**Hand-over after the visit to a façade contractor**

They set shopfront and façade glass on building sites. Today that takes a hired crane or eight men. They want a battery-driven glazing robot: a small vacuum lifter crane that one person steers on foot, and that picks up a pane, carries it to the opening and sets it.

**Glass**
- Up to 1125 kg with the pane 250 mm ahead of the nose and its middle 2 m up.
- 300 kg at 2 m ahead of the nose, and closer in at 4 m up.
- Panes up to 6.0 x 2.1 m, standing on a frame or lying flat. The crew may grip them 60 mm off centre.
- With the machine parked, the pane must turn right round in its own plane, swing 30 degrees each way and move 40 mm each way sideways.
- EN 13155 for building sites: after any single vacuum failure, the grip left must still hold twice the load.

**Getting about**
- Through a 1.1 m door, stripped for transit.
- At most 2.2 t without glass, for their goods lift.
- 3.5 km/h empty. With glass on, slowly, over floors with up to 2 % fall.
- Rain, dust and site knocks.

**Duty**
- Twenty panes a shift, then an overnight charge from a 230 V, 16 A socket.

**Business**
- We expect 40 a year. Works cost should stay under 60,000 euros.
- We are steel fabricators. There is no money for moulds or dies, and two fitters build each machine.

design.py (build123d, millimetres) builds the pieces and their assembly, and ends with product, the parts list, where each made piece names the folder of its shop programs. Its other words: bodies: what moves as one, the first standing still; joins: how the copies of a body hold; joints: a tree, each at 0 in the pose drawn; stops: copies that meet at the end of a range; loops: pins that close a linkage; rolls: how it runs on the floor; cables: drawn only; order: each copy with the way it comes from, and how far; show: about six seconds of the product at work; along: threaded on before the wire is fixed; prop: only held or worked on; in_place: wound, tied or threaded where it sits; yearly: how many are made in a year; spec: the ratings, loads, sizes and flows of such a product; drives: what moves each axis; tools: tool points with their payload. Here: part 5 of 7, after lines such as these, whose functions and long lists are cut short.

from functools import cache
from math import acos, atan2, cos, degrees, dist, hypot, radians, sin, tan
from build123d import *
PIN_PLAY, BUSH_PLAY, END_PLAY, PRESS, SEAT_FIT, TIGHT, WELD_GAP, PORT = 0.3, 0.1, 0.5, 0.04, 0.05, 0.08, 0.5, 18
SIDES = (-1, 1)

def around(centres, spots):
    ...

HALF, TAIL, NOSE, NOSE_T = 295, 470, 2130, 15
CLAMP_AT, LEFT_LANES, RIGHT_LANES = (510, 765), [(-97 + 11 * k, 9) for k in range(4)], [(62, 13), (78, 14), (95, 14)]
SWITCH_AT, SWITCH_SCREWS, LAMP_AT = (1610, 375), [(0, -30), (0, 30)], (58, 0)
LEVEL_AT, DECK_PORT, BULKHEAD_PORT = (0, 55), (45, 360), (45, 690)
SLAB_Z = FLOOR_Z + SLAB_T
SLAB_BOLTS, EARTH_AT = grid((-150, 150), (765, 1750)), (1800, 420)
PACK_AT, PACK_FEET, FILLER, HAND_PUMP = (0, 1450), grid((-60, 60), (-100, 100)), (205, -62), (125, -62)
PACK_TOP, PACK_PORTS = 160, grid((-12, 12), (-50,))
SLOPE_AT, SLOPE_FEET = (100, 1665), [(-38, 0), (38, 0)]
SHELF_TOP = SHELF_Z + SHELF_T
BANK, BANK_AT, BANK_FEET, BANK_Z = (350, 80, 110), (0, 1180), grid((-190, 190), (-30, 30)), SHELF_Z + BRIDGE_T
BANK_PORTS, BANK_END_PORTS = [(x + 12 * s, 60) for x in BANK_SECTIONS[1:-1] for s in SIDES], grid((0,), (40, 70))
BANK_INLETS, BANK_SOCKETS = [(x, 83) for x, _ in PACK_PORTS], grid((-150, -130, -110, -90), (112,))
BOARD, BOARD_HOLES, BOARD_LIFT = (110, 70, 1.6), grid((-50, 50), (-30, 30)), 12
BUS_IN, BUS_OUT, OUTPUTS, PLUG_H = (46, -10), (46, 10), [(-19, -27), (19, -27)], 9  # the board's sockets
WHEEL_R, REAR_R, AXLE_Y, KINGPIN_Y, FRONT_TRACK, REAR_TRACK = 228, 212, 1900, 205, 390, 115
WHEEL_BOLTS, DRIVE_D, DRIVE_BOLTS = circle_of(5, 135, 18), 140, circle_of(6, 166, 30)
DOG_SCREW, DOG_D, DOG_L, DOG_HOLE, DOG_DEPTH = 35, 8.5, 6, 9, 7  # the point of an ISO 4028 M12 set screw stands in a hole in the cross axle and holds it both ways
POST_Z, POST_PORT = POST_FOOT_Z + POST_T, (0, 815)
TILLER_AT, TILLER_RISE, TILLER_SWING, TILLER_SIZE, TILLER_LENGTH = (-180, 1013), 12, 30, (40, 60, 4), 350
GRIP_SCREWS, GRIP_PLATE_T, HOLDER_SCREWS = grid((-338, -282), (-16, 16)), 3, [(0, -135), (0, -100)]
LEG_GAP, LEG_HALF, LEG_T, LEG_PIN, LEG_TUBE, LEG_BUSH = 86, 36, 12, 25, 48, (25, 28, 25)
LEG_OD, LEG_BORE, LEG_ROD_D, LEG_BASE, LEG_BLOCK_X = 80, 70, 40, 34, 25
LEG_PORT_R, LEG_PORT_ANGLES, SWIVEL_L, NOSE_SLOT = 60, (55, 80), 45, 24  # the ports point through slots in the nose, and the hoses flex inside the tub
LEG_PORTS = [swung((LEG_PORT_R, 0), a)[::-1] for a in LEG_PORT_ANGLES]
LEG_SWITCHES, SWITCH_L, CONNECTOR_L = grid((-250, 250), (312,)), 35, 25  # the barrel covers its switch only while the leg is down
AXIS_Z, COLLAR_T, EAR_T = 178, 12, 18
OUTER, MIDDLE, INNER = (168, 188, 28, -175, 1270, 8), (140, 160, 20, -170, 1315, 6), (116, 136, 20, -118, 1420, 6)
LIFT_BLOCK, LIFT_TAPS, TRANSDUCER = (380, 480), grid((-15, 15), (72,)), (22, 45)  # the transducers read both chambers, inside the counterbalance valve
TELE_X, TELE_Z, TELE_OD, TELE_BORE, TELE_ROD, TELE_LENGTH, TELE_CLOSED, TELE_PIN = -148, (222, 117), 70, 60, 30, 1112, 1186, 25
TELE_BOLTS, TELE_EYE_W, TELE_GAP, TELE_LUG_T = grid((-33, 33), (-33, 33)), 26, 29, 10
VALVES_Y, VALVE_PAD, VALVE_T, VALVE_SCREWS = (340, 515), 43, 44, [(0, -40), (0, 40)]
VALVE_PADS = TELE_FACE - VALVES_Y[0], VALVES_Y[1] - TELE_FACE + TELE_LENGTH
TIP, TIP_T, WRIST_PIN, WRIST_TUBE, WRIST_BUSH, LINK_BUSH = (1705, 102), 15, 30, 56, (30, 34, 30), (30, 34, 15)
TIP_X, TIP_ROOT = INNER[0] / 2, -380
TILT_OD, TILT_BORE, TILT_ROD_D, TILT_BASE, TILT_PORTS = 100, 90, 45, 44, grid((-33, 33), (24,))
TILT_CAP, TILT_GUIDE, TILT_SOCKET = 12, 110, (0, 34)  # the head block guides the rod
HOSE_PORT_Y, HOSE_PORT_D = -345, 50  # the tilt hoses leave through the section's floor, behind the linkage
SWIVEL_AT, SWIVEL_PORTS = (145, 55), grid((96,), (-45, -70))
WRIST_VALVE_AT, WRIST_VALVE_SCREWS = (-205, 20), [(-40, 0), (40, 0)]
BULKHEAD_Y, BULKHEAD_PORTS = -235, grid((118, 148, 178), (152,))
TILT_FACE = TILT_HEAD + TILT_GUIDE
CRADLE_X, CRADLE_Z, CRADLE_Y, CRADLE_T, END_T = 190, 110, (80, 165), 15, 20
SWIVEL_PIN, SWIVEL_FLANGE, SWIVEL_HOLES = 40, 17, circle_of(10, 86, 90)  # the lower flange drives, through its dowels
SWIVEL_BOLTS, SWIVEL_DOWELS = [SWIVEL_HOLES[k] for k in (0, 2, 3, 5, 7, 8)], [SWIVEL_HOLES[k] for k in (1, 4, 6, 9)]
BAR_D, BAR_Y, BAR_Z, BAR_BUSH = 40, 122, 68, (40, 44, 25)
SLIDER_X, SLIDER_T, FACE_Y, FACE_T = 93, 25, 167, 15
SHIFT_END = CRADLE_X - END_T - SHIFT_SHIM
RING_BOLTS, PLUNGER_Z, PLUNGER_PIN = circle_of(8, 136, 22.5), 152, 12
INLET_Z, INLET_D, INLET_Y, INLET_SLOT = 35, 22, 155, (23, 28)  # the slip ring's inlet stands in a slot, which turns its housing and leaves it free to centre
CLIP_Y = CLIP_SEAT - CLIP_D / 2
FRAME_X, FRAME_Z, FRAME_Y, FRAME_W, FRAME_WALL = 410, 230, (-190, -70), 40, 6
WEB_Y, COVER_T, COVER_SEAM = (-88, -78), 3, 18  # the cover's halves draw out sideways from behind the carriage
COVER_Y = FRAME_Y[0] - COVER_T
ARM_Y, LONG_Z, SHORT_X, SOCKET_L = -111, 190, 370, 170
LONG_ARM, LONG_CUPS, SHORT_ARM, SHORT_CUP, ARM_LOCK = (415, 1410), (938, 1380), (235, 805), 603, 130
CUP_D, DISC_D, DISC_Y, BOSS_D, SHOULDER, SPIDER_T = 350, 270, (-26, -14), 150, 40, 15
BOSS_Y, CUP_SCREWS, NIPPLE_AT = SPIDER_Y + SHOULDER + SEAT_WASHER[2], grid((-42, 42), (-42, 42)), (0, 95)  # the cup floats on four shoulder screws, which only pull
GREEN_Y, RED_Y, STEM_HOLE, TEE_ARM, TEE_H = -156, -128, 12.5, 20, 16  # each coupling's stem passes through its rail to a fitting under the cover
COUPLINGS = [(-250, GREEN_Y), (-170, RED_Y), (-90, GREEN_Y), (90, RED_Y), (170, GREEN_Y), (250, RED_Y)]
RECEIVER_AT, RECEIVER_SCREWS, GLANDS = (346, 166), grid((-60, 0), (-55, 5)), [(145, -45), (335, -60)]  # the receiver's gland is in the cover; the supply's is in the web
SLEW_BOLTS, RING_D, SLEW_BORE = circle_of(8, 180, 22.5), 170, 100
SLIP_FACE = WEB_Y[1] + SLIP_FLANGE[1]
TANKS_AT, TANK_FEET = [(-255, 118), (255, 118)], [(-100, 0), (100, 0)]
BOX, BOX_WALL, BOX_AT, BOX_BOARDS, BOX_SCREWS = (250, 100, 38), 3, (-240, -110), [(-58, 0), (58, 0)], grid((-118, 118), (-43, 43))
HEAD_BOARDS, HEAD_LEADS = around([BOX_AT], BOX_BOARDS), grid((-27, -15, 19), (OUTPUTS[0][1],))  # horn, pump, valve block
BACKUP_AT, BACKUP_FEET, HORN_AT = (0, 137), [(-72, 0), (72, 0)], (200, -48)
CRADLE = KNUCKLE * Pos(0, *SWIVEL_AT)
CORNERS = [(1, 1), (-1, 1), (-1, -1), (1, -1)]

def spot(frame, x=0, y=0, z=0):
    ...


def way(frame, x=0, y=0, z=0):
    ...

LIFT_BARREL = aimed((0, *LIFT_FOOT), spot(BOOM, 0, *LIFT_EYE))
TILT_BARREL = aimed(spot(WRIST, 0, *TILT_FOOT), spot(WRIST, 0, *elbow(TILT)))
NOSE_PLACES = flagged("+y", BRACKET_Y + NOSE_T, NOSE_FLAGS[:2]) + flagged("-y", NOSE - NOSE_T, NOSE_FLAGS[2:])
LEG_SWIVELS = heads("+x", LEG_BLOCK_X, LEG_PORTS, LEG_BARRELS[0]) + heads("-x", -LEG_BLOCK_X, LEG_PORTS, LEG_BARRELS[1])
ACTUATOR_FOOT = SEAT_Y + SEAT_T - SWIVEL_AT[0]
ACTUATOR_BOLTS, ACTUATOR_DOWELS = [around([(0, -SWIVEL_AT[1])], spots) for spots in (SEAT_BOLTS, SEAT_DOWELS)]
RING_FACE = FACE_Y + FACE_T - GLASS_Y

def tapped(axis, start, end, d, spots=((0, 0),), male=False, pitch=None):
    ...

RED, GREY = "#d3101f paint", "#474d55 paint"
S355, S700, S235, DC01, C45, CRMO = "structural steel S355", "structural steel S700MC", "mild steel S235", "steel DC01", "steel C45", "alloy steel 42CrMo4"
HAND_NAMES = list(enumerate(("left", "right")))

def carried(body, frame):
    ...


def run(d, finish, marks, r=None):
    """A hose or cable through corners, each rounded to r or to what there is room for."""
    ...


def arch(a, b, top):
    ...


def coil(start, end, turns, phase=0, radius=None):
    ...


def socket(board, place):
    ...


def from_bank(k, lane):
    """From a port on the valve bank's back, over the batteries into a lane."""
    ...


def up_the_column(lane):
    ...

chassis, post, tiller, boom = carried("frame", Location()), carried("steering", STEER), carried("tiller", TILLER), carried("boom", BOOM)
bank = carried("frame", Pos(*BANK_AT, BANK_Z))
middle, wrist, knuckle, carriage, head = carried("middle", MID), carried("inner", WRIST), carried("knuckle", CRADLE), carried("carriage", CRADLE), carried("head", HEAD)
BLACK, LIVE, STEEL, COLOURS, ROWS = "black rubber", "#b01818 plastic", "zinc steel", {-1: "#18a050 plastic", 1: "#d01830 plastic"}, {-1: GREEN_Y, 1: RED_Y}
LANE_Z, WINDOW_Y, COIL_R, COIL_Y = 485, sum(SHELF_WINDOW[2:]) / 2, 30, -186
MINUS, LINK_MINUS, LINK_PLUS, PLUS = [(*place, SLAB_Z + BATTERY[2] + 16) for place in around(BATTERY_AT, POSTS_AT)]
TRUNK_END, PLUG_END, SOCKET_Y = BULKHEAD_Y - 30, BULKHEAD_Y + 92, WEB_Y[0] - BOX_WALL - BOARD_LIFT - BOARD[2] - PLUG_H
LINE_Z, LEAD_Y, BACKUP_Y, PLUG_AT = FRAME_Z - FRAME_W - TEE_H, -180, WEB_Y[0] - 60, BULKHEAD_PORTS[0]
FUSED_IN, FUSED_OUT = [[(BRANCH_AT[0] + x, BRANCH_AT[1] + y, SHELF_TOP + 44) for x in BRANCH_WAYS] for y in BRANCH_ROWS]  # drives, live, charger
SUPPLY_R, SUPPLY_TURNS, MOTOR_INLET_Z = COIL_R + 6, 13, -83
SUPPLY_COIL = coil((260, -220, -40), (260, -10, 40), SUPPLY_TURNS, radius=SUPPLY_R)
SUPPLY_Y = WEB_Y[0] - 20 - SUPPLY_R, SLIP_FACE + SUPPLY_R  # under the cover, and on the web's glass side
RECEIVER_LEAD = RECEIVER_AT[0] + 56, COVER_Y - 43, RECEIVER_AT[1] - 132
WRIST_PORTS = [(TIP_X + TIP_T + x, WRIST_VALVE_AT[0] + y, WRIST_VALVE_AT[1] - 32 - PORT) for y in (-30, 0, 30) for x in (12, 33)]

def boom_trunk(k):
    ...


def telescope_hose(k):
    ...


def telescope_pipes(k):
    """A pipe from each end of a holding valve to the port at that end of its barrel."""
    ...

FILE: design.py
def leg_hose(side, k):
    """Under the shelf, then in a long free bow to its swivel."""
    s, (y, z), level, swivel = SIDES[side], BANK_END_PORTS[k], LANE_Z - 14 + 14 * k, LEG_SWIVELS[2 * side + k]
    hose = run(10, BLACK, bank((s * (BANK[0] / 2 + PORT), y, z), (s * 265, y, z))
               + chassis((s * 238, 1300, level), (s * 238, 1575, level), (s * (118 - 20 * k), 1690, level), (s * (118 - 20 * k), 1760, level)), 60)
    hose["through"].append([f"{HAND_NAMES[side][1]} leg barrel", spot(swivel, z=SWIVEL_L), way(swivel, z=-1)])
    return hose


def through_floor(d, start, outside, x, end):
    """From the wrist valves through the grommet, and along the inner section's floor to the tilt cylinder's head."""
    floor = AXIS_Z - TIP[1] - INNER[1] / 2 + INNER[5] + 9
    inside = wrist((x, HOSE_PORT_Y - 10, floor), (x, -470, floor))
    return run(d, BLACK, wrist(start, *outside) + inside + carried("tilt barrel", TILT_BARREL)((*end, TILT_FACE + 80), (*end, TILT_FACE + PORT)), 50)


def cup_hoses(a, b):
    """The three coiled hoses of one corner of the head; neighbouring arms are on different circuits."""
    long, short, level, mouth, nipple = a * b, -a * b, b * LONG_Z + 60, b * (FRAME_Z + 46), DISC_Y[0] - 24
    ends = [[(x, y, b * LONG_Z + NIPPLE_AT[1]) for y in (-145, nipple)] for x in LONG_CUPS]
    inner = [(250, ROWS[long], mouth), (250, ROWS[long], b * 315), (320, COIL_Y - COIL_R, b * 315), (410, COIL_Y - COIL_R, b * 305), *coil((480, COIL_Y, level), (890, COIL_Y, level), 7, 45), *ends[0]]
    outer = [(90, ROWS[long], mouth), (90, ROWS[long], b * 340), (170, -201, b * 340), (385, -201, b * 340), (470, -201, level), (540, COIL_Y, level), (960, COIL_Y, level),
             *coil((1020, COIL_Y, level), (1345, COIL_Y, level), 11, 45), *ends[1]]
    upright = [(170, ROWS[short], mouth), *[(x, y, b * z) for x, y, z in coil((200, -130, 385), (265, -130, 560), 7)], *[(SHORT_X - NIPPLE_AT[1], y, b * SHORT_CUP) for y in (-110, nipple)]]
    return [run(8, COLOURS[circuit], head(*[(a * x, y, z) for x, y, z in corners])) for circuit, corners in ((long, inner), (long, outer), (short, upright))]


def leg_leads(side):
    """One current loop: from the board to the load pin, and on through the leg's switch."""
    (x, y, z), top = spot(NOSE_PLACES[2 + side], z=CONNECTOR_L), 585 - 10 * side
    s, plug, (end, low) = SIDES[side], socket(0, around([OUTPUTS[side]], [(8, 0)])[0]), LEG_SWITCHES[side]
    return [run(5, BLACK, chassis(plug, (*plug[:2], top), (23 * s - 20, 1660, top), (23 * s, 1860, top), (23 * s, 1860, z), (x, y - 60, z), (x, y, z))),
            run(5, BLACK, chassis((x + 7 * s, y + 8, z), (x + 45 * s, y + 8, z), (end - 50 * s, y - 60, low), (end, y - 60, low), (end, NOSE - NOSE_T - SWITCH_L, low)))]


def lift_lead(k):
    (x, y), top, plug = LIFT_TAPS[k], LIFT_BLOCK[1] + TRANSDUCER[1], socket(1, around([OUTPUTS[k]], [(8, 0)])[0])
    return run(5, BLACK, chassis(plug, (*plug[:2], 650), (x / 3, 1300, 650), (x / 3, 1100, 650), (3.4 * x, 800, 600))
               + carried("lift barrel", LIFT_BARREL)((3.4 * x, y, 260), (3.4 * x, y, top + 20), (x, y, top + 20), (x, y, top)))


def coil_cable(board, k):
    (x, z), plug = BANK_SOCKETS[2 * k + board], socket(board, OUTPUTS[k])
    return run(7, BLACK, chassis(plug, (*plug[:2], BANK_Z + z), (x, plug[1] - 55, BANK_Z + z)) + bank((x, BANK[1] / 2 + 22, z)))


def head_lead(d, board, place, *corners):
    """From a socket of a board in the head, through the box's lid and along under the cover."""
    x, z = around([HEAD_BOARDS[board]], [place])[0]
    return run(d, BLACK, head((x, SOCKET_Y, z), (x, LEAD_Y, z), *corners))


def vacuum_circuit(s):
    """Pump and tank lie behind the block's suction valve, both rails and the gauge ahead of it; each circuit has its own board."""
    row, z, board = ROWS[s], TANKS_AT[0][1], int(s > 0)
    top, bottom = [sorted((a for a, y in COUPLINGS if y == row), key=lambda a: -s * hand * a) for hand in (1, -1)]
    lines = [[(s * 260, -112, 15), (s * 303, -112, 15)], [(s * 325, -115, 54), (s * 325, -115, z - 38.5)],
             [(s * 303, -104, 44), (s * 275, -104, 44), (s * 250, -104, 62), (s * 135, -104, 62), (s * 105, -104, 105), (s * 105, -104, 148), (s * 105, COVER_Y + 24, 148)],
             [(s * 308, -128, 20), (s * 308, -182, 20), (s * 308, -182, 70), (s * 360, -182, 125), (s * 360, row, LINE_Z), (top[0] + s * TEE_ARM, row, LINE_Z)],
             [(s * 342, -128, 20), (s * 342, -172, 20), (s * 360, -172, -60), (s * 360, -172, -LINE_Z), (s * 300, row, -LINE_Z), (s * TEE_ARM - bottom[0], row, -LINE_Z)]]
    lines += [[(hand * a - s * TEE_ARM, row, hand * LINE_Z), (hand * b + s * TEE_ARM, row, hand * LINE_Z)] for hand, rail in ((1, top), (-1, bottom)) for a, b in zip(rail, rail[1:])]
    horn, pump, block = HEAD_LEADS
    across = [(60, LEAD_Y, -150)] * board
    return [*[run(8, COLOURS[s], head(*line), 25) for line in lines],
            head_lead(7, board, BUS_IN, (-200 + 70 * board, LEAD_Y, 10), (-50 + 22 * board, LEAD_Y, 122), (-50 + 22 * board, BACKUP_Y, 122)),
            head_lead(5, board, pump, *across, (s * 170, LEAD_Y, 15), (s * 170, -151, 15)),
            head_lead(5, board, block, *across, (s * 325, LEAD_Y, -15), (s * 325, LEAD_Y, 37), (s * 325, -160, 37)),
            head_lead(5, board, horn, (-150, LEAD_Y, -160), (100, LEAD_Y, -160), *[(HORN_AT[0] + 8 * s, y, HORN_AT[1]) for y in (LEAD_Y, WEB_Y[0] - 30)])]


# 24 V, 250 A: two batteries in series, 250 A fuse, isolator, main contactor, combined controller (35 mm2). Short 16 mm2 links lead to the three branch fuses.
# 230 V: inlet and charger, which feeds 25 A through a 30 A branch fuse to the main fuse; the inlet's earth goes to the charger's case and to the tub's own stud.
# Drive rail, 24 V, 30 A branch fuse, from the contactor's switched post: output boards 1 and 2, the wrist valves (3 A) and the slewing motor (15 A, 25 A peak).
# Live rail, 24 V, 10 A branch fuse, from the contactor's live post: the controller's logic, the stop circuit and the head's back-up supply. It feeds no drive.
# Controller: both wheel motors (3 x 16 mm2, 180 A peak), their brakes and speed sensors (6 cores), the pump motor (35 mm2, 160 A), the contactor coil.
# Stop: the tiller's button and the receiver's relay lie in series in the contactor's coil circuit. Wheels, pump, valves and slewing motor lose their power, and brakes, holding valves and worm hold.
# Output boards 1 and 2 (CAN, 7.5 A): the bank's twelve coils, 0.8 A each; the boom sensor ends this branch of the bus.
# Board 1 reads each stabiliser's load pin, whose 4-20 mA loop runs through the leg's two-wire switch: a raised leg or a broken lead reads under 4 mA.
# Board 2 reads the two transducers inside the lift cylinder's counterbalance valve. The slope sensor is on the controller's bus; the wrist valves' driver reads the tilt cylinder's stroke, and stops the tilt at 55 deg up.
# Boom cable and coiled cable (drive pair 6 mm2, live pair 1.5 mm2, CAN, stop pair): the coil takes up tilt, swivel and shift, and ends in the slip ring's housing on the carriage.
# Slip ring (drive pair 30 A, live and stop pairs 10 A, CAN): its rotor's cable goes to the slewing motor, where the drive pair ends; the rest goes on to the back-up supply.
# Back-up supply: a 2 Ah battery with a fused outlet for each of output boards 3 and 4; it runs both pumps for half an hour.
# The live rail switches it on. When that rail fails it stays on only while a suction valve is open, so that a machine parked empty draws nothing.
# Output boards 3 (green) and 4 (red): each has its circuit's pump (1.5 A), both coils of its suction valve, and the transducers of tank and cups. The receiver ends the bus behind board 4.
# Suction valve: it stays where it was last switched. Shut, it vents the cups and seals the tank; open, it joins them. The pump starts at 0.83 bar of vacuum in the tank and stops at 0.88.
# Release: both shutting coils take their plus from the receiver's release relay, which closes only while two buttons are held, and their minus from their own board.
# Horn: it has its own cell, and is armed by a contact on either suction valve while that is open. It then sounds unless both boards hold it off.
# A board lets go, and bars lifting, under 0.8 bar of vacuum in its cups, or when the live rail fails.
cables = [
    run(12, BLACK, chassis(*arch(LINK_MINUS, LINK_PLUS, 522))),
    run(12, LIVE, chassis(*arch(PLUS, (210, 1440, 548), 596))),
    run(12, LIVE, chassis(*arch((170, 1440, 548), (170, WINDOW_Y, 383), 596), (250, 1602, 383))),
    run(12, LIVE, chassis((250, 1618, 367), (195, 1618, 367), *arch((130, WINDOW_Y, 367), (80, 1440, 588), 636))),
    run(12, LIVE, chassis(*arch((40, 1440, 588), (50, 1620, 576), 636))),
    run(12, BLACK, chassis(*arch(MINUS, (95, 1620, 576), 680))),
    run(12, LIVE, chassis(*arch((145, 1620, 576), (-170, WINDOW_Y, 455), 700), (-190, 1465, 455), (-190, 1465, 410))),
    run(12, BLACK, chassis(*arch((190, 1620, 576), (-190, WINDOW_Y, 476), 720), (-190, 1435, 476), (-190, 1435, 410))),
    *[run(16, BLACK, chassis(*arch((120 + 50 * s, 1710, 576), (150 * s, AXLE_Y, WHEEL_R + DRIVE_D / 2), 640))) for s in SIDES],
    *[run(7, BLACK, chassis((118 + 18 * s, 1737, 535), (118 + 18 * s, 1810, 535), (65 * s, AXLE_Y, 535), (65 * s, AXLE_Y, WHEEL_R + 55))) for s in SIDES],
    run(9, BLACK, chassis((-250, *SWITCH_AT), (-215, *SWITCH_AT), (-215, WINDOW_Y, 430), (-215, WINDOW_Y, 545), (-215, 1498, 545))),
    run(4, "#8fc020 plastic", chassis((-250, 1620, SWITCH_AT[1]), (-228, 1620, SWITCH_AT[1]), (-228, 1650, 460), (-228, EARTH_AT[0], 460), (-281, EARTH_AT[0], 460), (-281, EARTH_AT[0], EARTH_AT[1] + 6))),
    run(6, BLACK, chassis((MINUS[0], 1382, 540), (MINUS[0], 1325, 540), (MINUS[0], 1325, 468), (MINUS[0], MINUS[1] + 10, 468))),
    *[run(8, LIVE, chassis((x, 1447, 581), (x, y, 581), (x, y, z))) for x, y, z in FUSED_IN[:2]],
    run(8, LIVE, chassis((167, 1446, 541), (FUSED_IN[2][0] + 2, FUSED_IN[2][1] - 4, 541))),
    *[run(6, LIVE, chassis(*arch(stud, (x, 1603, SHELF_TOP + 60), 590))) for stud, x in zip(FUSED_OUT, (75, 115))],
    run(6, LIVE, chassis(*arch(FUSED_OUT[2], (-60, 1535, 545), 612), (-60, 1498, 545))),
    run(6, BLACK, chassis((52, 1464, 556), (52, 1593, 556))),
    *[lead for k in (0, 1) for lead in (*leg_leads(k), lift_lead(k))],
    run(6, BLACK, chassis((SLOPE_AT[0], 1593, 530), (SLOPE_AT[0], 1560, 530), (SLOPE_AT[0], 1560, SLAB_Z + 18), (SLOPE_AT[0], SLOPE_AT[1] - 25, SLAB_Z + 18))),
    run(7, BLACK, chassis((25, 1615, 552), (*socket(0, BUS_IN)[:2], 552), socket(0, BUS_IN))),
    run(7, BLACK, chassis(*arch(socket(0, BUS_OUT), socket(1, BUS_IN), 555))),
    *[coil_cable(board, k) for board in (0, 1) for k in (0, 1)],
    run(6, BLACK, chassis(*arch(socket(1, BUS_OUT), (-30, WINDOW_Y, 530), 600)[:3], (-40, WINDOW_Y - 15, LANE_Z), (-30, 1380, LANE_Z), (-30, 900, LANE_Z), (-57, 660, 700), (-57, 560, 700), (-40, 505, 700), (-40, 505, 1050)) + boom((-20, 170, 50), (-20, 348, 50))),
    run(8, BLACK, tiller((0, 20 - TILLER_LENGTH, 16), (0, 60, 16)) + post((0, -25, 990), (0, 0, POST_PORT[1]), (0, 85, POST_PORT[1]))
        + chassis((15, 315, 870), (*DECK_PORT, 870), (*DECK_PORT, BULKHEAD_PORT[1]), (BULKHEAD_PORT[0], 520, BULKHEAD_PORT[1]), (57, 555, 690), (57, 650, 690), (28, 900, LANE_Z), (28, WINDOW_Y, LANE_Z), (40, WINDOW_Y, 545), (40, 1593, 545))),
    run(13, BLACK, chassis((64, 1593, 556), (64, WINDOW_Y - 5, 556), (64, WINDOW_Y - 5, 472), (64, 1400, LANE_Z), (RIGHT_LANES[0][0], 900, LANE_Z), *up_the_column(RIGHT_LANES[0][0])) + boom_trunk(0), 80),
    run(6, BLACK, wrist((PLUG_AT[0], -180, PLUG_AT[1] - 13.5), (105, -180, 52))),
    run(12, "black plastic", wrist((PLUG_AT[0], PLUG_END, PLUG_AT[1]), (PLUG_AT[0], -10, PLUG_AT[1])) + carried("inner", CRADLE)(*SUPPLY_COIL[:2 * SUPPLY_TURNS])
        + carriage(*SUPPLY_COIL[2 * SUPPLY_TURNS:], (CRADLE_X, CLIP_Y, INLET_Z), (SLIDER_X + 4, CLIP_Y, INLET_Z), (0, BAR_Y - 3, INLET_Z), (0, INLET_Y, INLET_Z))),
    run(12, BLACK, head((0, SLIP_FACE, 0), (0, SUPPLY_Y[1], 0), *[(GLANDS[0][0], y, GLANDS[0][1]) for y in SUPPLY_Y[::-1]], (GLANDS[0][0], SUPPLY_Y[0], MOTOR_INLET_Z)), SUPPLY_R),
    run(7, BLACK, head((125, -125, -80), (125, -125, 125), (64, -125, 125))),
    head_lead(7, 1, BUS_OUT, (90, LEAD_Y, -100), (150, LEAD_Y, -70), (230, -158, GLANDS[1][1]), *[(GLANDS[1][0] - 2, y, GLANDS[1][1]) for y in (-158, -245)], (450, -245, GLANDS[1][1]), (450, *RECEIVER_LEAD[1:]), RECEIVER_LEAD),
    run(4, BLACK, head((RECEIVER_LEAD[0], -230, RECEIVER_LEAD[2]), (440, -230, RECEIVER_LEAD[2]), (440, -236, GLANDS[1][1]), *[(GLANDS[1][0] + 4, y, GLANDS[1][1]) for y in (-236, -165)], (331, -165, -25), (331, -150, -9))),
    run(4, BLACK, head((325, -160, 3), (325, -185, 3), (120, -185, -115), (-120, -185, -115), (-325, -185, 3), (-325, -160, 3))),
    run(4, BLACK, head((311, -145, 3), (280, -145, 3), (280, -145, HORN_AT[1]), (250, -105, HORN_AT[1]), (HORN_AT[0] + 26, -105, HORN_AT[1]))),
    through_floor(4, (95, WRIST_VALVE_AT[0] - 52, 20), [(95, -290, 20), (95, -290, -50), (0, -265, -50)], 0, TILT_SOCKET),
    # Oil, 220 bar: pump and return, stabilisers, lift, telescopes, and the wrist's supply with tilt, swivel and shift behind it
    *[run(16, BLACK, chassis(*[(x, PACK_AT[1] + y, SLAB_Z + PACK_TOP + up) for up in (PORT, PORT + 26)]) + bank((x, 125, z), (x, BANK[1] / 2 + PORT, z))) for (x, y), (_, z) in zip(PACK_PORTS, BANK_INLETS)],
    *[leg_hose(side, k) for side in (0, 1) for k in (0, 1)],
    *[run(14, BLACK, from_bank(4 + k, lane) + chassis((lane, 760, 590)) + carried("lift barrel", LIFT_BARREL)((*LIFT_TAPS[k], 240), (*LIFT_TAPS[k], LIFT_BLOCK[0] - PORT))) for k, lane in enumerate((-16, 2))],
    *[telescope_hose(k) for k in range(4)],
    *[pipe for k in (0, 1) for pipe in telescope_pipes(k)],
    *[run(14, BLACK, from_bank(5 + k, lane) + chassis(*up_the_column(lane)) + boom_trunk(k), 80) for k, (lane, _) in enumerate(RIGHT_LANES) if k],
    *[run(14, BLACK, wrist((x, PLUG_END, z), (x, turn, z), (TIP_X + TIP_T + 30, turn, level), (TIP_X + TIP_T + 30, WRIST_VALVE_AT[0] + 52 + PORT, level))) for (x, z), turn, level in zip(BULKHEAD_PORTS[1:], (-82, -55), (34, 6))],
    *[through_floor(9, port, [(*port[:2], low), (x - 5, -300, low), (x, -300, -32)], x, end) for port, low, x, end in zip(WRIST_PORTS[:2], (-125, -145), (8, -8), TILT_PORTS[::-1])],
    *[run(10, BLACK, wrist(port, (*port[:2], -170)) + knuckle((x + 30, y, -400), (x, y, -200), (x, y, z), (x, -30 - PORT, z)), 80) for port, y, (x, z) in zip(WRIST_PORTS[2:4], (-112, -95), SWIVEL_PORTS)],
    *[run(8, BLACK, wrist(port, (*port[:2], -120)) + carriage((x, 5, -310), (x, 5, z), (110, 60, z), (72, BAR_Y - 25.5, z)), 80) for port, x, z in zip(WRIST_PORTS[4:], (185, 200), (-10, 10))],
    # Vacuum: the green circuit lies on the left, the red one on the right
    *[line for s in SIDES for line in vacuum_circuit(s)],
    *[hose for corner in CORNERS for hose in cup_hoses(*corner)],
]

product = {
    "name": "Glazing robot 1125 kg",
    "yearly": 40,
    # Bolts are grade 8.8, and 10.9 in wheels, wrist and slewing drive; every screw without a lock nut is set with thread locker. The washers under the shoulder screws are 300 HV.
    "pieces": {
        "Tub floor": {"folder": "tub_floor", "material": S355, "finish": RED},
        "Tub side": {"folder": "tub_side", "material": S355, "finish": RED},
        "Nose plate": {"folder": "nose_plate", "material": S355, "finish": RED},
        "Nose bracket": {"folder": "nose_bracket", "material": S355, "finish": RED},
        "Nose web": {"folder": "nose_web", "material": S355, "finish": RED},
        "Bulkhead": {"folder": "bulkhead", "material": S355, "finish": RED},
        "Spine plate": {"folder": "spine_plate", "material": S355, "finish": RED},
        "Spine floor": {"folder": "spine_floor", "material": S355, "finish": RED},
        "Tail web": {"folder": "tail_web", "material": S355, "finish": RED},
        "Tail cover": {"folder": "tail_cover", "material": S355, "finish": RED},
        "Deck": {"folder": "deck", "material": S355, "finish": RED},
        "Column cheek": {"folder": "column_cheek", "material": S355, "finish": RED},
        "Column brace": {"folder": "column_brace", "material": S355, "finish": RED},
        "Column back": {"folder": "column_back", "material": S355, "finish": RED},
        "Column front": {"folder": "column_front", "material": S355, "finish": RED},
        "Outer tube": {"folder": "outer_tube", "material": S700, "finish": RED},
        "Middle tube": {"folder": "middle_tube", "material": S700, "finish": RED},
        "Inner tube": {"folder": "inner_tube", "material": S700, "finish": RED},
        "Outer collar": {"folder": "outer_collar", "material": S355, "finish": RED},
        "Middle collar": {"folder": "middle_collar", "material": S355, "finish": RED},
        "Heel cap": {"folder": "heel_cap", "material": S355, "finish": RED},
        "Heel cheek": {"folder": "heel_cheek", "material": S355, "finish": RED},
        "Heel tube": {"folder": "heel_tube", "material": S355, "finish": RED},
        "Doubler": {"folder": "doubler", "material": S355, "finish": RED},
        "Lift lug": {"folder": "lift_lug", "material": S355, "finish": RED},
        "Lifting eye": {"folder": "lifting_eye", "material": S355, "finish": RED},
        "Boom lug": {"folder": "boom_lug", "material": S355, "finish": RED},
        "Tip lug": {"folder": "tip_lug", "material": S355, "finish": RED},
        "Tip plate": {"folder": "tip_plate", "material": S355, "finish": RED},
        "Chain bracket": {"folder": "chain_bracket", "material": S355, "finish": RED},
        "Chain cover": {"folder": "chain_cover", "material": S355, "finish": RED},
        "Chain tray": {"folder": "chain_tray", "material": S355, "finish": RED},
        "Loop tray": {"folder": "loop_tray", "material": S355, "finish": RED},
        "Tray hanger": {"folder": "tray_hanger", "material": S355, "finish": RED},
        "Barrel clamp": {"folder": "barrel_clamp", "material": S355, "finish": RED},
        "Barrel saddle": {"folder": "barrel_saddle", "material": S355, "finish": RED},
        "Foot sole": {"folder": "foot_sole", "material": S355, "finish": RED},
        "Foot lug": {"folder": "foot_lug", "material": S355, "finish": RED},
        "Long arm": {"folder": "long_arm", "material": S355, "finish": RED},
        "Short arm": {"folder": "short_arm", "material": S355, "finish": RED},
        "Arm spacer": {"folder": "arm_spacer", "material": S355, "finish": RED},
        "Left cover": {"folder": "left_cover", "material": S355, "finish": RED},
        "Right cover": {"folder": "right_cover", "material": S355, "finish": RED},
        "Post foot": {"folder": "post_foot", "material": S355, "finish": GREY},
        "Post cheek": {"folder": "post_cheek", "material": S355, "finish": GREY},
        "Post strap": {"folder": "post_strap", "material": S355, "finish": GREY},
        "Tiller stop": {"folder": "tiller_stop", "material": S355, "finish": GREY},
        "Tiller arm": {"folder": "tiller_arm", "material": S355, "finish": GREY},
        "Leg plate": {"folder": "leg_plate", "material": S355, "finish": GREY},
        "Leg web": {"folder": "leg_web", "material": S355, "finish": GREY},
        "Leg tube": {"folder": "leg_tube", "material": S355, "finish": GREY},
        "Wrist tube": {"folder": "wrist_tube", "material": S355, "finish": GREY},
        "Rocker": {"folder": "rocker", "material": S355, "finish": GREY},
        "Link": {"folder": "link", "material": S355, "finish": GREY},
        "Knuckle cheek": {"folder": "knuckle_cheek", "material": S355, "finish": GREY},
        "Knuckle seat": {"folder": "knuckle_seat", "material": S355, "finish": GREY},
        "Cradle bottom": {"folder": "cradle_bottom", "material": S355, "finish": GREY},
        "Cradle top": {"folder": "cradle_top", "material": S355, "finish": GREY},
        "Swivel stop": {"folder": "swivel_stop", "material": S355, "finish": GREY},
        "Cradle end": {"folder": "cradle_end", "material": S355, "finish": GREY},
        "Top rail": {"folder": "top_rail", "material": S355, "finish": GREY},
        "Bottom rail": {"folder": "bottom_rail", "material": S355, "finish": GREY},
        "Frame side": {"folder": "frame_side", "material": S355, "finish": GREY},
        "Head web": {"folder": "head_web", "material": S355, "finish": GREY},
        "Arm socket": {"folder": "arm_socket", "material": S355, "finish": GREY},
        "Slant socket": {"folder": "slant_socket", "material": S355, "finish": GREY},
        "Frame eye": {"folder": "frame_eye", "material": S355, "finish": GREY},
        "Hood shell": {"folder": "hood_shell", "material": DC01, "finish": GREY},
        "Hood nose": {"folder": "hood_nose", "material": DC01, "finish": GREY},
        "Hood front": {"folder": "hood_front", "material": DC01, "finish": GREY},
        "Hood sill": {"folder": "hood_sill", "material": DC01, "finish": GREY},
        "Hood end": {"folder": "hood_end", "material": DC01, "finish": GREY},
        "Mudguard": {"folder": "mudguard", "material": DC01, "finish": GREY},
        "Corner block": {"folder": "corner_block", "material": S235, "finish": GREY},
        "Floor slab": {"folder": "floor_slab", "material": S235, "finish": GREY},
        "Battery frame": {"folder": "battery_frame", "material": S235, "finish": GREY},
        "Shelf post": {"folder": "shelf_post", "material": S235, "finish": GREY},
        "Stow plate": {"folder": "stow_plate", "material": S235, "finish": "zinc steel"},
        "Stow tube": {"folder": "stow_tube", "material": S235, "finish": "zinc steel"},
        "Battery bar": {"folder": "battery_bar", "material": S235, "finish": "zinc steel"},
        "Shelf": {"folder": "shelf", "material": S235, "finish": "zinc steel"},
        "Remote holder": {"folder": "remote_holder", "material": S235, "finish": "zinc steel"},
        "Cup spider": {"folder": "cup_spider", "material": S235, "finish": "zinc steel"},
        "Post block": {"folder": "post_block", "material": S235, "finish": "zinc steel"},
        "Steering flange": {"folder": "steering_flange", "material": S355, "finish": "zinc steel"},
        "Carriage face": {"folder": "carriage_face", "material": S355, "finish": "zinc steel"},
        "Carriage side": {"folder": "carriage_side", "material": S355, "finish": "zinc steel"},
        "Column pin": {"folder": "column_pin", "material": CRMO, "finish": "zinc steel"},
        "Lift pin": {"folder": "lift_pin", "material": CRMO, "finish": "zinc steel"},
        "Tip pin": {"folder": "tip_pin", "material": CRMO, "finish": "zinc steel"},
        "Link pin": {"folder": "link_pin", "material": CRMO, "finish": "zinc steel"},
        "Nose pin": {"folder": "nose_pin", "material": CRMO, "finish": "zinc steel"},
        "Leg pin": {"folder": "leg_pin", "material": CRMO, "finish": "zinc steel"},
        "Anchor pin": {"folder": "anchor_pin", "material": CRMO, "finish": "zinc steel"},
        "Kingpin": {"folder": "kingpin", "material": CRMO, "finish": "zinc steel"},
        "Cross axle": {"folder": "cross_axle", "material": CRMO, "finish": "zinc steel"},
        "Swivel pin": {"folder": "swivel_pin", "material": CRMO, "finish": GREY},
        "Guide bar": {"folder": "guide_bar", "material": CRMO, "finish": "chrome"},
        "Kingpin housing": {"folder": "kingpin_housing", "material": C45, "finish": "zinc steel"},
        "Rear hub": {"folder": "rear_hub", "material": C45, "finish": "zinc steel"},
        "Outer mouth pad": {"folder": "outer_mouth_pad", "material": "acetal (POM)", "finish": "black plastic"},
        "Middle mouth pad": {"folder": "middle_mouth_pad", "material": "acetal (POM)", "finish": "black plastic"},

        "Middle tail pad": {"folder": "middle_tail_pad", "material": "acetal (POM)", "finish": "black plastic"},
        "Inner tail pad": {"folder": "inner_tail_pad", "material": "acetal (POM)", "finish": "black plastic"},
        "Cup disc": {"folder": "cup_disc", "material": "aluminium 6061-T6", "finish": "aluminium"},
        "Cup spring": {"folder": "cup_spring", "material": "stainless steel 304", "finish": "stainless steel"},
        "Output board": {"folder": "output_board", "material": "FR4", "finish": "green plastic"},
        "Hood hatch": {"folder": "hood_hatch", "material": DC01, "finish": GREY},
        "Heel frame": {"folder": "heel_frame", "material": S355, "finish": RED},
        "Sensor pad": {"folder": "sensor_pad", "material": S355, "finish": RED},
        "Cover post": {"folder": "cover_post", "material": S355, "finish": RED},
        "Collar rib": {"folder": "collar_rib", "material": S355, "finish": RED},
        "Anchor boss": {"folder": "anchor_boss", "material": S355, "finish": RED},
        "Lock boss": {"folder": "lock_boss", "material": S355, "finish": RED},
        "Outer keeper": {"folder": "outer_keeper", "material": S355, "finish": "zinc steel"},
        "Middle keeper": {"folder": "middle_keeper", "material": S355, "finish": "zinc steel"},
        "Hub spacer": {"folder": "hub_spacer", "material": S355, "finish": "zinc steel"},
        "Telescope pin": {"folder": "telescope_pin", "material": CRMO, "finish": "zinc steel"},
        "Leg flag": {"folder": "leg_flag", "material": S355, "finish": "zinc steel"},
        "Column flag": {"folder": "column_flag", "material": S355, "finish": "zinc steel"},
        "Lift flag": {"folder": "lift_flag", "material": S355, "finish": "zinc steel"},
        "Wrist flag": {"folder": "wrist_flag", "material": S355, "finish": "zinc steel"},
        "Hatch bar": {"folder": "hatch_bar", "material": S235, "finish": GREY},
        "Inner tube right": {"folder": "inner_tube_right", "material": S700, "finish": RED},
        "Middle tail frame": {"folder": "middle_tail_frame", "material": S355, "finish": RED},
        "Inner tail frame": {"folder": "inner_tail_frame", "material": S355, "finish": RED},
        "Pad stop": {"folder": "pad_stop", "material": S355, "finish": RED},
        "Valve bridge": {"folder": "valve_bridge", "material": S235, "finish": "zinc steel"},
        "Cup spigot": {"folder": "cup_spigot", "material": C45, "finish": "zinc steel"},
        "Grip plate": {"folder": "grip_plate", "material": S235, "finish": RED},
        "Flag screw": {"bought": "ISO7380 M6x16", "finish": "zinc steel"},
        "Left hose clamp": {"bought": "split multi-line clamp on a weld plate, for four 9 mm hoses", "finish": "black paint", "material": "steel", "grams": 150},
        "Right hose clamp": {"bought": "split multi-line clamp on a weld plate, for two 14 mm hoses and a 13 mm cable", "finish": "black paint", "material": "steel", "grams": 150},
        "Earth stud": {"bought": "earthing weld stud M6 x 15 with collar", "finish": "zinc steel", "material": "steel", "grams": 5, "threads": tapped("z", 3, 15, 6, male=True)},
        "Earth lug": {"bought": "ring terminal M6 for 2.5 mm2", "finish": "nickel", "material": "copper"},
        "Lock nut M6": {"bought": "ISO7040 M6"},
        "Grommet 30x10": {"bought": "rubber grommet for a 30 hole in a 10 wall, bore 9", "finish": "black rubber", "material": "rubber EPDM"},
        "Grommet 50x6": {"bought": "rubber grommet for a 50 hole in a 6 wall, bore 42", "finish": "black rubber", "material": "rubber EPDM"},
        "Bolt M10x50": {"bought": "ISO4017 M10x50"},
        "Lashing ring": {"bought": "bolt-on lashing ring, 2 t, for M16", "finish": "zinc steel", "material": "steel", "grams": 300},
        "Washer M16": {"bought": "ISO7089 M16"},
        "Bolt M16x220": {"bought": "ISO4017 M16x220"},
        "Button screw M8x16": {"bought": "ISO7380 M8x16", "finish": "zinc steel"},
        "Spirit level": {"bought": "circular spirit level 44", "finish": "#d8d850 plastic", "material": "acrylic", "grams": 25},
        "Bush 25x25": {"bought": "wrapped bronze bush with solid lubricant, 25 x 28 x 25", "finish": "bronze", "material": "phosphor bronze"},
        "Leg barrel": {"bought": "hydraulic cylinder 70/40 x 249 with pilot-operated check valves, 220 bar", "finish": "black paint", "material": "steel", "grams": 7200, "threads": [thread for s in SIDES for thread in tapped("x", s * LEG_BLOCK_X, s * (LEG_BLOCK_X - 14), 14, LEG_PORTS, pitch=1.5)]},
        "Leg rod": {"bought": "hydraulic cylinder 70/40 x 249 with pilot-operated check valves, 220 bar", "finish": "chrome", "material": "steel", "grams": 4600},
        "Hose swivel": {"bought": "in-line ball-bearing hose swivel M14 x 1.5, 350 bar", "finish": "zinc steel", "material": "steel", "grams": 90, "threads": tapped("z", 0, -11, 14, male=True, pitch=1.5)},
        "Port plug": {"bought": "screw plug DIN 908 M14 x 1.5 with seal", "finish": "zinc steel", "material": "steel", "grams": 18, "threads": tapped("z", 0, -11, 14, male=True, pitch=1.5)},
        "Load pin": {"bought": "load pin 25, 80 kN, two-wire 4-20 mA, IP67", "finish": "stainless steel", "material": "stainless steel 420", "grams": 470, "threads": tapped("z", -LEG_GAP - 2 * NOSE_T - END_PLAY, 22 - LEG_GAP - 2 * NOSE_T - END_PLAY, 10)},
        "Leg switch": {"bought": "inductive switch M12 x 1, two-wire 24 V, normally open, range 6, flush, IP67", "finish": "nickel", "material": "brass C360", "grams": 30, "threads": tapped("z", 0, -NOSE_T, 12, male=True, pitch=1)},
        "Wide washer M10": {"bought": "DIN 440 washer for M10", "finish": "zinc steel", "material": "steel"},
        "Bolt M10x20": {"bought": "ISO4017 M10x20"},
        "Bolt M10x25": {"bought": "ISO4017 M10x25"},
        "Lower bearing inner": {"bought": "taper roller bearing 32010, 50 x 80 x 20", "finish": "steel", "material": "bearing steel 100Cr6", "grams": 148},
        "Lower bearing outer": {"bought": "taper roller bearing 32010, 50 x 80 x 20", "finish": "steel", "material": "bearing steel 100Cr6", "grams": 222},
        "Upper bearing inner": {"bought": "taper roller bearing 32009, 45 x 75 x 20", "finish": "steel", "material": "bearing steel 100Cr6", "grams": 136},
        "Upper bearing outer": {"bought": "taper roller bearing 32009, 45 x 75 x 20", "finish": "steel", "material": "bearing steel 100Cr6", "grams": 204},
        "Set screw M12x35": {"bought": "set screw with dog point ISO 4028 M12 x 35, 45H", "finish": "zinc steel", "material": "steel", "threads": tapped("z", 0, DOG_L - DOG_SCREW, 12, male=True)},
        "Support ring": {"bought": "hardened inner ring IR 45 x 55 x 20", "finish": "steel", "material": "bearing steel 100Cr6"},
        "Lower seal": {"bought": "radial shaft seal DIN 3760 AS 60 x 80 x 8, NBR", "finish": "black rubber", "material": "rubber NBR"},
        "Upper seal": {"bought": "radial shaft seal DIN 3760 AS 55 x 75 x 8, NBR", "finish": "black rubber", "material": "rubber NBR"},
        "Kingpin shim": {"bought": "DIN 988 shim rings 17 x 24, chosen in steps of 0.1 to about 1", "finish": "steel", "material": "steel"},
        "Cap screw M10x10": {"bought": "ISO4762 M10x10"},
        "Wide washer M16": {"bought": "DIN 440 washer for M16", "finish": "zinc steel", "material": "steel"},
        "Bolt M16x35": {"bought": "ISO4017 M16x35"},
        "Grommet 16x4": {"bought": "rubber grommet for a 16 hole in a 4 wall, bore 9", "finish": "black rubber", "material": "rubber EPDM"},
        "Cap screw M8x20": {"bought": "ISO4762 M8x20"},
        "Tiller head": {"bought": "tiller head 24 V with butterfly throttle, belly switch and stop button, CAN", "finish": "#8d9094 plastic", "material": "PA6-GF30", "grams": 1300, "threads": tapped("x", -15.7, 15.7, 6, GRIP_SCREWS)},
        "Tiller grip": {"bought": "tiller head 24 V with butterfly throttle, belly switch and stop button, CAN", "finish": "#38393c plastic", "material": "PA6-GF30", "grams": 300},
        "Belly switch": {"bought": "tiller head 24 V with butterfly throttle, belly switch and stop button, CAN", "finish": "#e01830 plastic", "material": "PA6", "grams": 80},
        "Stop button": {"bought": "tiller head 24 V with butterfly throttle, belly switch and stop button, CAN", "finish": "#e02818 plastic", "material": "PA6", "grams": 40},
        "Button screw M6x16": {"bought": "ISO7380 M6x16"},
        "Button screw M4x8": {"bought": "ISO7380 M4x8"},
        "Bolt M12x80": {"bought": "ISO4017 M12x80"},
        "Lock nut M12": {"bought": "ISO7040 M12"},
        "Wheel drive": {"bought": "planetary wheel drive 40:1, motor 24 V 1.5 kW with speed sensor and spring-applied brake", "finish": "black paint", "material": "steel", "grams": 27000, "threads": tapped("z", 0, 14, 10, DRIVE_BOLTS)},
        "Drive hub": {"bought": "planetary wheel drive 40:1, motor 24 V 1.5 kW with speed sensor and spring-applied brake", "finish": "zinc steel", "material": "steel", "grams": 4500, "threads": tapped("z", -15, 0, 12, WHEEL_BOLTS)},
        "Cap screw M10x25": {"bought": "ISO4762 M10x25"},
        "Battery packing": {"bought": "self-adhesive EPDM sponge strip 10 x 8", "finish": "black rubber", "material": "foam", "grams": 30},
        "Battery": {"bought": "AGM battery 12 V 200 Ah, 522 x 240 x 220, M8 posts", "finish": "#55585c plastic", "material": "PP", "grams": 60000},
        "Bolt M10x250": {"bought": "ISO4017 M10x250"},
        "Power pack": {"bought": "hydraulic power pack, motor 24 V 3 kW, 12 l/min at 100 bar and 7 at 220, 7 l tank, filter, relief valve and emergency hand pump", "finish": "black paint", "material": "steel", "grams": 31000},
        "Valve bank": {"bought": "proportional valve bank, six sections and middle inlet, with hand levers and 24 V 0.8 A coils wired to four sockets", "finish": "zinc steel", "material": "steel", "grams": 16000},
        "Cap screw M8x16": {"bought": "ISO4762 M8x16"},
        "Bolt M8x20": {"bought": "ISO4017 M8x20"},
        "Slope sensor": {"bought": "two-axis inclinometer 24 V, 15 deg each way, CAN, IP67", "finish": "black paint", "material": "aluminium A380", "grams": 220},
        "Cap screw M6x16": {"bought": "ISO4762 M6x16"},
        "Stow knob": {"bought": "star knob 32 with stud M8 x 8", "finish": "black plastic", "material": "PA6", "grams": 18, "threads": tapped("z", 0, -8, 8, male=True)},
        "Isolator": {"bought": "battery isolator switch 24 V 250 A with power lamp", "finish": "black plastic", "material": "PA6", "grams": 300},
        "Power lamp": {"bought": "battery isolator switch 24 V 250 A with power lamp", "finish": "#2f8f5a plastic", "material": "PC", "grams": 15},
        "Charging inlet": {"bought": "charging inlet 230 V 16 A with earth and cap", "finish": "#2a4fb0 plastic", "material": "PA6", "grams": 120},
        "Bolt M8x16": {"bought": "ISO4017 M8x16"},
        "Traction controller": {"bought": "combined controller 24 V: two traction stages 180 A, pump stage 200 A, brake, contactor and fused auxiliary outputs, CAN", "finish": "black plastic", "material": "aluminium A380", "grams": 2800},
        "Charger": {"bought": "battery charger 230 V to 24 V 25 A, fused", "finish": "aluminium", "material": "aluminium A380", "grams": 2600},
        "Contactor": {"bought": "main contactor 24 V 250 A", "finish": "black plastic", "material": "PA6", "grams": 700},
        "Main fuse": {"bought": "fuse holder with 250 A ANL fuse", "finish": "black plastic", "material": "PA6", "grams": 200},
        "Branch fuses": {"bought": "three-way MIDI fuse holder with fuses of 30, 10 and 30 A", "finish": "black plastic", "material": "PA6", "grams": 220},
        "Cap screw M5x12": {"bought": "ISO4762 M5x12"},
        "Standoff": {"bought": "hexagon standoff M3 x 12, male and female", "finish": "brass", "material": "brass C360", "grams": 2, "threads": tapped("z", 0, -6, 3, male=True) + tapped("z", BOARD_LIFT, BOARD_LIFT - 7, 3)},
        "Cap screw M3x6": {"bought": "ISO4762 M3x6"},
        "Lift barrel": {"bought": "hydraulic cylinder 80/50 x 722 with counterbalance valve and two pressure transducers 4-20 mA, 220 bar", "finish": "black paint", "material": "steel", "grams": 21000},
        "Lift rod": {"bought": "hydraulic cylinder 80/50 x 722 with counterbalance valve and two pressure transducers 4-20 mA, 220 bar", "finish": "chrome", "material": "steel", "grams": 14500},
        "Hub bearing inner": {"bought": "ball bearing 6207-2RS, 35 x 72 x 17", "finish": "steel", "material": "bearing steel 100Cr6", "grams": 116},
        "Hub bearing outer": {"bought": "ball bearing 6207-2RS, 35 x 72 x 17", "finish": "steel", "material": "bearing steel 100Cr6", "grams": 174},
        "Wide washer M12": {"bought": "DIN 440 washer for M12", "finish": "zinc steel", "material": "steel"},
        "Bolt M12x25": {"bought": "ISO4017 M12x25"},
        "Front tyre": {"bought": "solid tyre 18x7-8 on steel rim 4.33R-8", "finish": "#2b2b2d rubber", "material": "rubber NR", "grams": 17000},
        "Front rim": {"bought": "solid tyre 18x7-8 on steel rim 4.33R-8", "finish": "#c9cbcd paint", "material": "steel", "grams": 5500},
        "Rear tyre": {"bought": "solid tyre 16x6-8 on steel rim 4.33R-8", "finish": "#2b2b2d rubber", "material": "rubber NR", "grams": 13000},
        "Rear rim": {"bought": "solid tyre 16x6-8 on steel rim 4.33R-8", "finish": "#c9cbcd paint", "material": "steel", "grams": 5500},
        "Bush 50x40": {"bought": "wrapped bronze bush with solid lubricant, 50 x 55 x 40", "finish": "bronze", "material": "phosphor bronze"},
        "Sunk screw M5x8": {"bought": "ISO10642 M5x8"},
        "Sunk screw M6x16": {"bought": "ISO10642 M6x16"},
        "End washer": {"bought": "countersunk shaft-end washer 40 x 5 for M6", "finish": "zinc steel", "material": "steel"},
        "Sunk screw M8x10": {"bought": "ISO10642 M8x10"},
        "Sunk screw M8x12": {"bought": "ISO10642 M8x12"},
        "Button screw M6x10": {"bought": "ISO7380 M6x10"},
        "Tilt barrel": {"bought": "hydraulic cylinder 90/45 x 233 with stroke transducer, long rod guide and two holding valve cartridges in its head, 220 bar", "finish": "black paint", "material": "steel", "grams": 12500},
        "Tilt rod": {"bought": "hydraulic cylinder 90/45 x 233 with stroke transducer, long rod guide and two holding valve cartridges in its head, 220 bar", "finish": "chrome", "material": "steel", "grams": 11800},
        "First barrel": {"bought": "hydraulic cylinder 60/30 x 1000, foot flange, with valve pad and a port at each end, 220 bar", "finish": "black paint", "material": "steel", "grams": 11500, "threads": tapped("z", 0, 15, 10, TELE_BOLTS) + tapped("y", -VALVE_PAD, 12 - VALVE_PAD, 8, around([(0, VALVE_PADS[0])], VALVE_SCREWS))},
        "First rod": {"bought": "hydraulic cylinder 60/30 x 1000, foot flange, with valve pad and a port at each end, 220 bar", "finish": "chrome", "material": "steel", "grams": 7100},
        "Second barrel": {"bought": "hydraulic cylinder 60/30 x 1000, head flange, with valve pad and a port at each end, 220 bar", "finish": "black paint", "material": "steel", "grams": 11500, "threads": tapped("z", TELE_LENGTH, TELE_LENGTH - 15, 10, TELE_BOLTS) + tapped("y", -VALVE_PAD, 12 - VALVE_PAD, 8, around([(0, VALVE_PADS[1])], VALVE_SCREWS))},
        "Second rod": {"bought": "hydraulic cylinder 60/30 x 1000, head flange, with valve pad and a port at each end, 220 bar", "finish": "chrome", "material": "steel", "grams": 7100},
        "Holding valve": {"bought": "double counterbalance valve G1/4, flange mounted, 220 bar", "finish": "zinc steel", "material": "steel", "grams": 1900},
        "Cap screw M10x60": {"bought": "ISO4762 M10x60"},
        "Cap screw M8x55": {"bought": "ISO4762 M8x55"},
        "Cap screw M10x30": {"bought": "ISO4762 M10x30"},
        "Boom sensor": {"bought": "boom length and angle sensor 24 V, two lasers and inclinometer, CAN", "finish": "#9a9c9e plastic", "material": "aluminium A380", "grams": 900},
        "Button screw M5x10": {"bought": "ISO7380 M5x10"},
        "Boom chain": {"bought": "energy chain 90 x 40, bend radius 80", "finish": "#232325 plastic", "material": "PA6", "grams": 1300},
        "Boom chain run": {"bought": "energy chain 90 x 40, bend radius 80", "finish": "#232325 plastic", "material": "PA6", "grams": 1900},
        "Loop chain": {"bought": "energy chain 60 x 28, bend radius 63", "finish": "#232325 plastic", "material": "PA6", "grams": 350},
        "Loop chain run": {"bought": "energy chain 60 x 28, bend radius 63", "finish": "#232325 plastic", "material": "PA6", "grams": 200},
        "Button screw M6x12": {"bought": "ISO7380 M6x12"},
        "Bulkhead coupling": {"bought": "bulkhead quick coupling, M16 x 1.5, 250 bar", "finish": "zinc steel", "material": "steel", "grams": 220, "threads": tapped("z", 0, -30, 16, male=True, pitch=1.5)},
        "Bulkhead plug": {"bought": "bulkhead socket with keyed plug, 8 poles, 35 A, M16 x 1.5", "finish": "#8e9094 paint", "material": "aluminium A380", "grams": 110, "threads": tapped("z", 0, -30, 16, male=True, pitch=1.5)},
        "Wrist valves": {"bought": "valve block, three 4/3 solenoid valves 24 V with CAN driver and a 4-20 mA input", "finish": "zinc steel", "material": "steel", "grams": 2200},
        "Bush 30x30": {"bought": "wrapped bronze bush with solid lubricant, 30 x 34 x 30", "finish": "bronze", "material": "phosphor bronze"},
        "Bush 30x15": {"bought": "wrapped steel bush with sintered bronze and PTFE lining, 30 x 34 x 15, 140 MPa in motion", "finish": "bronze", "material": "steel"},
        "Swivel actuator": {"bought": "helical rotary actuator, piston 125/60, 70 degrees, 4200 Nm at 200 bar, straddle mount, hollow shaft, with holding valves", "finish": GREY, "material": "steel", "grams": 21500, "threads": tapped("y", ACTUATOR_FOOT, ACTUATOR_FOOT + 24, 12, ACTUATOR_BOLTS)},
        "Swivel shaft": {"bought": "helical rotary actuator, piston 125/60, 70 degrees, 4200 Nm at 200 bar, straddle mount, hollow shaft, with holding valves", "finish": GREY, "material": "steel", "grams": 4500, "threads": tapped("z", -CRADLE_Z, SWIVEL_FLANGE - CRADLE_Z, 12, SWIVEL_BOLTS)},
        "Cap screw M12x35": {"bought": "ISO4762 M12x35"},
        "Bolt M12x30": {"bought": "ISO4017 M12x30"},
        "Dowel": {"bought": "slotted spring pin ISO 8752 12 x 30, heavy duty", "finish": "steel", "material": "spring steel"},
        "Seat dowel": {"bought": "slotted spring pin ISO 8752 16 x 40, heavy duty", "finish": "steel", "material": "spring steel"},
        "Line tee": {"bought": "swivel push-in tee for 8 mm hose, female M12 x 1 with sealing ring", "finish": "nickel", "material": "brass C360", "grams": 40, "threads": tapped("z", 0, -9, 12, pitch=1)},
        "Line elbow": {"bought": "swivel push-in elbow for 8 mm hose, female M12 x 1 with sealing ring", "finish": "nickel", "material": "brass C360", "grams": 32, "threads": tapped("z", 0, -9, 12, pitch=1)},
        "Backup supply": {"bought": "back-up supply 24 V with 2 Ah lead battery, charger, two fused outlets, self-holding relay and CAN, IP65", "finish": "black plastic", "material": "ABS", "grams": 1500},
        "Board box": {"bought": "die-cast box IP66, 250 x 100 x 38, drilled for standoffs", "finish": "#8e9094 paint", "material": "aluminium A380", "threads": tapped("z", BOX[2], BOX[2] - 12, 4, BOX_SCREWS)},
        "Box lid": {"bought": "lid for the die-cast box, with gasket and nine cable glands", "finish": "#8e9094 paint", "material": "aluminium A380"},
        "Slew drive": {"bought": "worm slewing drive 73:1, hollow centre 100, sealed and self-locking, with gear motor 24 V 350 W, multi-turn absolute encoder and CAN driver", "finish": "black paint", "material": "steel", "grams": 15000, "threads": tapped("y", WEB_Y[0], WEB_Y[0] - 20, 10, SLEW_BOLTS)},
        "Slew ring": {"bought": "worm slewing drive 73:1, hollow centre 100, sealed and self-locking, with gear motor 24 V 350 W, multi-turn absolute encoder and CAN driver", "finish": RED, "material": "steel", "grams": 7000, "threads": tapped("y", RING_FACE, RING_FACE + 24, 12, RING_BOLTS)},
        "Slip ring housing": {"bought": "slip ring 95 x 120 with flanged rotor, IP65, 8 ways: 2 x 30 A, 4 x 10 A and a CAN pair, with terminals and a gland for 12 mm cable at each end", "finish": "aluminium", "material": "aluminium 6061-T6", "grams": 800},
        "Slip ring rotor": {"bought": "slip ring 95 x 120 with flanged rotor, IP65, 8 ways: 2 x 30 A, 4 x 10 A and a CAN pair, with terminals and a gland for 12 mm cable at each end", "finish": "aluminium", "material": "aluminium 6061-T6", "grams": 500},
        "Cable clip": {"bought": "rubber-lined P-clip DIN 3016 for 12 mm cable, band 12", "finish": "zinc steel", "material": "steel", "grams": 8},
        "Clip spacer": {"bought": "spacer sleeve 5.3 x 10 x 6", "finish": "zinc steel", "material": "steel"},
        "Cap screw M5x16": {"bought": "ISO4762 M5x16"},
        "Vacuum tank": {"bought": "vacuum reservoir 1 l", "finish": "aluminium", "material": "aluminium 6061-T6", "grams": 600},
        "Vacuum pump": {"bought": "two-stage piston vacuum pump 24 V 1.5 A, 20 l/min, to 0.95 bar of vacuum", "finish": "black paint", "material": "aluminium A380", "grams": 1300},
        "Vacuum block": {"bought": "vacuum valve block: check valve, filter, bistable 3/2 suction valve 24 V with position contact, and 4-20 mA transducers for tank and cups", "finish": "aluminium", "material": "aluminium 6061-T6", "grams": 450},
        "Horn": {"bought": "power-failure sounder 24 V with its own cell, an arming input and two hold-off inputs, IP65, M6 stud", "finish": "black plastic", "material": "ABS", "grams": 90, "threads": tapped("z", 0, -8, 6, male=True)},
        "Cap screw M6x12": {"bought": "ISO4762 M6x12"},
        "Quick coupling": {"bought": "self-sealing vacuum quick coupling with plug, on a 48 mm bulkhead stem M12 x 1", "finish": "brass", "material": "brass C360", "grams": 95, "threads": tapped("z", -FRAME_W + 6, -FRAME_W - 8, 12, male=True, pitch=1)},
        "Green gauge": {"bought": "vacuum gauge 63, -1 to 0 bar, with green front flange", "finish": "#eeeeee plastic", "material": "ABS", "grams": 120},
        "Green ring": {"bought": "vacuum gauge 63, -1 to 0 bar, with green front flange", "finish": "#17a05a plastic", "material": "ABS", "grams": 30},
        "Dry sign": {"bought": "self-adhesive sign 140 x 60 x 1: no gripping until glass and cups are wiped dry", "finish": "#f0c020 plastic", "material": "PC", "grams": 10},
        "Button screw M3x6": {"bought": "ISO7380 M3x6"},
        "Red gauge": {"bought": "vacuum gauge 63, -1 to 0 bar, with red front flange", "finish": "#eeeeee plastic", "material": "ABS", "grams": 120},
        "Red ring": {"bought": "vacuum gauge 63, -1 to 0 bar, with red front flange", "finish": "#e02030 plastic", "material": "ABS", "grams": 30},
        "Cable gland": {"bought": "cable gland M20 x 1.5", "finish": "nickel", "material": "brass C360", "grams": 35, "threads": tapped("z", 0, -9, 20, male=True, pitch=1.5)},
        "Gland nut": {"bought": "cable gland locknut M20 x 1.5", "finish": "nickel", "material": "brass C360", "grams": 8, "threads": tapped("z", 0, 5, 20, pitch=1.5)},
        "Receiver": {"bought": "radio receiver 24 V with stop and release relays, CAN, aerial and 16-pole plug", "finish": "#f2600f plastic", "material": "PC", "grams": 900, "threads": tapped("y", 0, -11, 4, RECEIVER_SCREWS)},
        "Receiver plug": {"bought": "radio receiver 24 V with stop and release relays, CAN, aerial and 16-pole plug", "finish": "#8e9094 paint", "material": "aluminium A380", "grams": 250},
        "Aerial": {"bought": "radio receiver 24 V with stop and release relays, CAN, aerial and 16-pole plug", "finish": "black plastic", "material": "PA6", "grams": 30},
        "Button screw M4x12": {"bought": "ISO7380 M4x12"},
        "Bush 40x25": {"bought": "wrapped bronze bush with solid lubricant, 40 x 44 x 25", "finish": "bronze", "material": "phosphor bronze"},
        "Plunger": {"bought": f"indexing plunger M20 x 1.5, hardened pin {PLUNGER_PIN}, stroke 9, parked in its rest position", "finish": "black plastic", "material": "steel", "grams": 190, "threads": tapped("z", 0, -FACE_T - 1, 20, male=True, pitch=1.5)},
        "Shift barrel": {"bought": "through-rod hydraulic cylinder 45/25 x 100 with holding valves, 220 bar", "finish": "black paint", "material": "steel", "grams": 2200},
        "Shift rod": {"bought": "through-rod hydraulic cylinder 45/25 x 100 with holding valves, 220 bar", "finish": "chrome", "material": "steel", "grams": 1500, "threads": [thread for s in SIDES for thread in tapped("x", s * SHIFT_END, s * (SHIFT_END - 24), 12)]},
        "Sunk screw M12x40": {"bought": "ISO10642 M12x40"},
        "Shift shim": {"bought": "pack of slotted shims for M12, chosen in steps of 0.1 to between 1 and 5", "finish": "stainless steel", "material": "stainless steel 304"},
        "Rail plug": {"bought": "capped brass plug M10 x 1 with sealing ring", "finish": "brass", "material": "brass C360", "grams": 28, "threads": tapped("z", 0, -7, 10, male=True, pitch=1)},
        "Bolt M6x10": {"bought": "ISO4017 M6x10"},
        "Bolt M12x90": {"bought": "ISO4017 M12x90"},
        "Cup seal": {"bought": "suction plate lip seal 350 with notched bearing ring, EPDM", "finish": "#77797c rubber", "material": "rubber EPDM", "grams": 650},
        "Cup nipple": {"bought": "hose nipple M10 x 1 with filter and sealing ring", "finish": "brass", "material": "brass C360", "grams": 20, "threads": tapped("z", 0, -8, 10, male=True, pitch=1)},
        "Shoulder screw": {"bought": "shoulder screw ISO 7379, 10 x 40, M8, grade 12.9, zinc-flake coated", "finish": "zinc steel", "material": "steel", "grams": 38, "threads": tapped("z", -SHOULDER, -SHOULDER - 13, 8, male=True)},
        "Washer M8": {"bought": "ISO7089 M8"},
        "Pane": {"bought": "laminated glass pane 6000 x 2100 x 28", "finish": "clear", "material": "glass", "grams": 882000, "prop": True},
    },
    "bodies": {
        "frame": ["Tub floor-1"],
        "left leg": [
            "Leg tube-1", "Leg plate-1", "Leg plate-2", "Leg web-1", "Bush 25x25-1", "Bush 25x25-2", "Wide washer M10-5", "Wide washer M10-6", "Bolt M10x20-5", "Bolt M10x20-6",
            "Leg pin-1", "Leg pin-2", "Leg flag-5", "Leg flag-6", "Flag screw-5", "Flag screw-6",
        ],
